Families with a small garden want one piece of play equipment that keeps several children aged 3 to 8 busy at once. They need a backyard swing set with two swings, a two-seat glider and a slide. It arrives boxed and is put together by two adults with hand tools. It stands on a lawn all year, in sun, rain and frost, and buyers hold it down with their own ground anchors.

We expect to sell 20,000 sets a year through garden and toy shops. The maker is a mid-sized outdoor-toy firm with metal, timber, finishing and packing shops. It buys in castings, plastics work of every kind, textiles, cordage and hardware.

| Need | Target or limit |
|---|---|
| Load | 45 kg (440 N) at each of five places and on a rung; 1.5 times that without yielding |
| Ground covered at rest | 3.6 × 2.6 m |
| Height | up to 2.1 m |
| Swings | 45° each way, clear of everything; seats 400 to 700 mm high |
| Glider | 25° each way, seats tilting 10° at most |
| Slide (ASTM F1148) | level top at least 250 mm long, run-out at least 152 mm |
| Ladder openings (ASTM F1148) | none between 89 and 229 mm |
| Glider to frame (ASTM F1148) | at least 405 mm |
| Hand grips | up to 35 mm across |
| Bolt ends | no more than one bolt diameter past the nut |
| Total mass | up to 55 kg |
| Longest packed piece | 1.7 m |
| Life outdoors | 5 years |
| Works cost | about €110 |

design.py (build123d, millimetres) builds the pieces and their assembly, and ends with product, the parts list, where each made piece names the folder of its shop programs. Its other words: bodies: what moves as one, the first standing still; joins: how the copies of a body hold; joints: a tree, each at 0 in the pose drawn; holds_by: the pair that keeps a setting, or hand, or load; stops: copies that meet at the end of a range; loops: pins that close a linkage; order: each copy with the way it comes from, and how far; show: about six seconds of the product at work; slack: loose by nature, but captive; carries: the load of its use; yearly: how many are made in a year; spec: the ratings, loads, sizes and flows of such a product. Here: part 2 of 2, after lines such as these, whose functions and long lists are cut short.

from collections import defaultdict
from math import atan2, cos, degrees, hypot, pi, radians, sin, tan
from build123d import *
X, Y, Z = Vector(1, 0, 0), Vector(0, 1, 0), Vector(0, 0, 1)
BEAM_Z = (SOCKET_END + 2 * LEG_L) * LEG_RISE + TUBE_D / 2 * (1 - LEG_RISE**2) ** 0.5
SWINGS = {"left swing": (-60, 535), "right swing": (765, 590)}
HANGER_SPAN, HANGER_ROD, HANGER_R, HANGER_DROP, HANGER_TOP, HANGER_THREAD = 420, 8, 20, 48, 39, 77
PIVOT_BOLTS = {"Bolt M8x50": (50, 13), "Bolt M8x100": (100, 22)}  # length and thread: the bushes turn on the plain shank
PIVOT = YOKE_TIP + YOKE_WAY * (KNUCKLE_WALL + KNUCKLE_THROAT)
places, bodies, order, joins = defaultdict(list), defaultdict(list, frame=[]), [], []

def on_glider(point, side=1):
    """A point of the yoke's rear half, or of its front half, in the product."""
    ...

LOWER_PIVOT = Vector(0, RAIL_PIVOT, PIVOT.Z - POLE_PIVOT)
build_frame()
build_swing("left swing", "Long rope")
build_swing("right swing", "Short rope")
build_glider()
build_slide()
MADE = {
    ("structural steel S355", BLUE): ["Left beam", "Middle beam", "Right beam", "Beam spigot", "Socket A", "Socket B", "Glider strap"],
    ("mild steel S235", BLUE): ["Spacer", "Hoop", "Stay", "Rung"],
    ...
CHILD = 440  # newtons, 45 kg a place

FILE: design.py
product = {
    "name": "Swing set with two swings, glider and slide",
    "yearly": 20000,
    "pieces": {
        **{name: {"folder": name.lower().replace(" ", "_").replace("-", ""), "material": material, "finish": finish} for (material, finish), names in MADE.items() for name in names},
        **{name: {"bought": name.replace("Bolt", "ISO7380"), "finish": "zinc steel"} for name in places if name.startswith("Bolt") and name not in PIVOT_BOLTS},
        "Bolt M6x100": {"bought": "ISO4017 M6x100", "finish": "zinc steel"},
        "Bolt M8x100": {"bought": "ISO4014 M8x100", "material": "steel", "finish": "zinc steel", "grams": 45},
        "Nut M8": {"bought": "ISO4032 M8"},
        "Lock nut M8": {"bought": "ISO7040 M8"},
        "Lock nut M6": {"bought": "ISO7040 M6"},
        "Jam nut M8": {"bought": "ISO4035 M8"},
        "Washer M8": {"bought": "ISO7089 M8"},
        "Washer M6": {"bought": "ISO7089 M6"},
        "Curved washer": {"bought": "curved washer M8 for 50 tube", "material": "steel", "finish": "zinc steel", "grams": 2.4},
        "Long rope": {"bought": "braided UV-stabilised polypropylene rope 8 mm x 1.75 m", "material": "polypropylene rope", "finish": "#4a9be0 plastic", "grams": 52},
        "Short rope": {"bought": "braided UV-stabilised polypropylene rope 8 mm x 1.7 m", "material": "polypropylene rope", "finish": "#4a9be0 plastic", "grams": 50},
    },
    "bodies": bodies,
    "joins": joins,
    "joints": [
        *[{"name": name, "type": "hinge", "on": "frame", "moves": name, "at": [x, 0, BEAM_Z - HANGER_DROP - HANGER_R], "axis": X, "range": [-90, 90], "slack": True} for name, (x, _) in SWINGS.items()],
        {"name": "glider", "type": "hinge", "on": "frame", "moves": "front pole", "at": on_glider(PIVOT, -1), "axis": X, "range": [-93, 82], "holds_by": "hand"},
        {"name": "rear pivot", "type": "hinge", "on": "frame", "moves": "rear pole", "at": on_glider(PIVOT), "axis": X},
        {"name": "seat pivot", "type": "hinge", "on": "front pole", "moves": "glider seats", "at": on_glider(LOWER_PIVOT, -1), "axis": X},
    ],
    # The glider has no stops of its own: these pieces meet far beyond a rider's swing
    "stops": [{"joint": "glider", "at": -93, "between": ["Knuckle-2", "Pole-2"]}, {"joint": "glider", "at": 82, "between": ["Knuckle-1", "Pole-1"]}],
    "loops": [{"between": ["glider seats", "rear pole"], "at": on_glider(LOWER_PIVOT), "axis": X}],
    "order": order,
    "show": [{"move": {"left swing": 48 * k, "right swing": -40 * k, "glider": -25 * k}, "seconds": t} for k, t in ((1, 0.8), (-1, 1.1), (1, 1.1), (-1, 1.1), (0.6, 1.1), (0, 0.8))],
    "carries": [{"on": [copy], "newtons": CHILD} for copy in ("Glider seat-1", "Glider seat-2", "Swing seat-1", "Swing seat-2", "Chute-1", "Rung-1")],
    "spec": {"size": [None, None, 1850]},
}
for name in ("Beam cap", "Tube cap"):  # the fingers of their skirts spring
    product["pieces"][name]["flexible"] = True
product["pieces"]["Hanger"]["threads"] = [{"male": True, "d": 8, "pitch": 1.25, "from": [x, 0, HANGER_DROP + HANGER_TOP], "to": [x, 0, HANGER_DROP + HANGER_TOP - HANGER_THREAD]} for x in (-HANGER_R, HANGER_R)]
for name, (length, thread) in PIVOT_BOLTS.items():
    product["pieces"][name]["threads"] = [{"male": True, "d": 8, "pitch": 1.25, "from": [0, 0, -length], "to": [0, 0, thread - length]}]
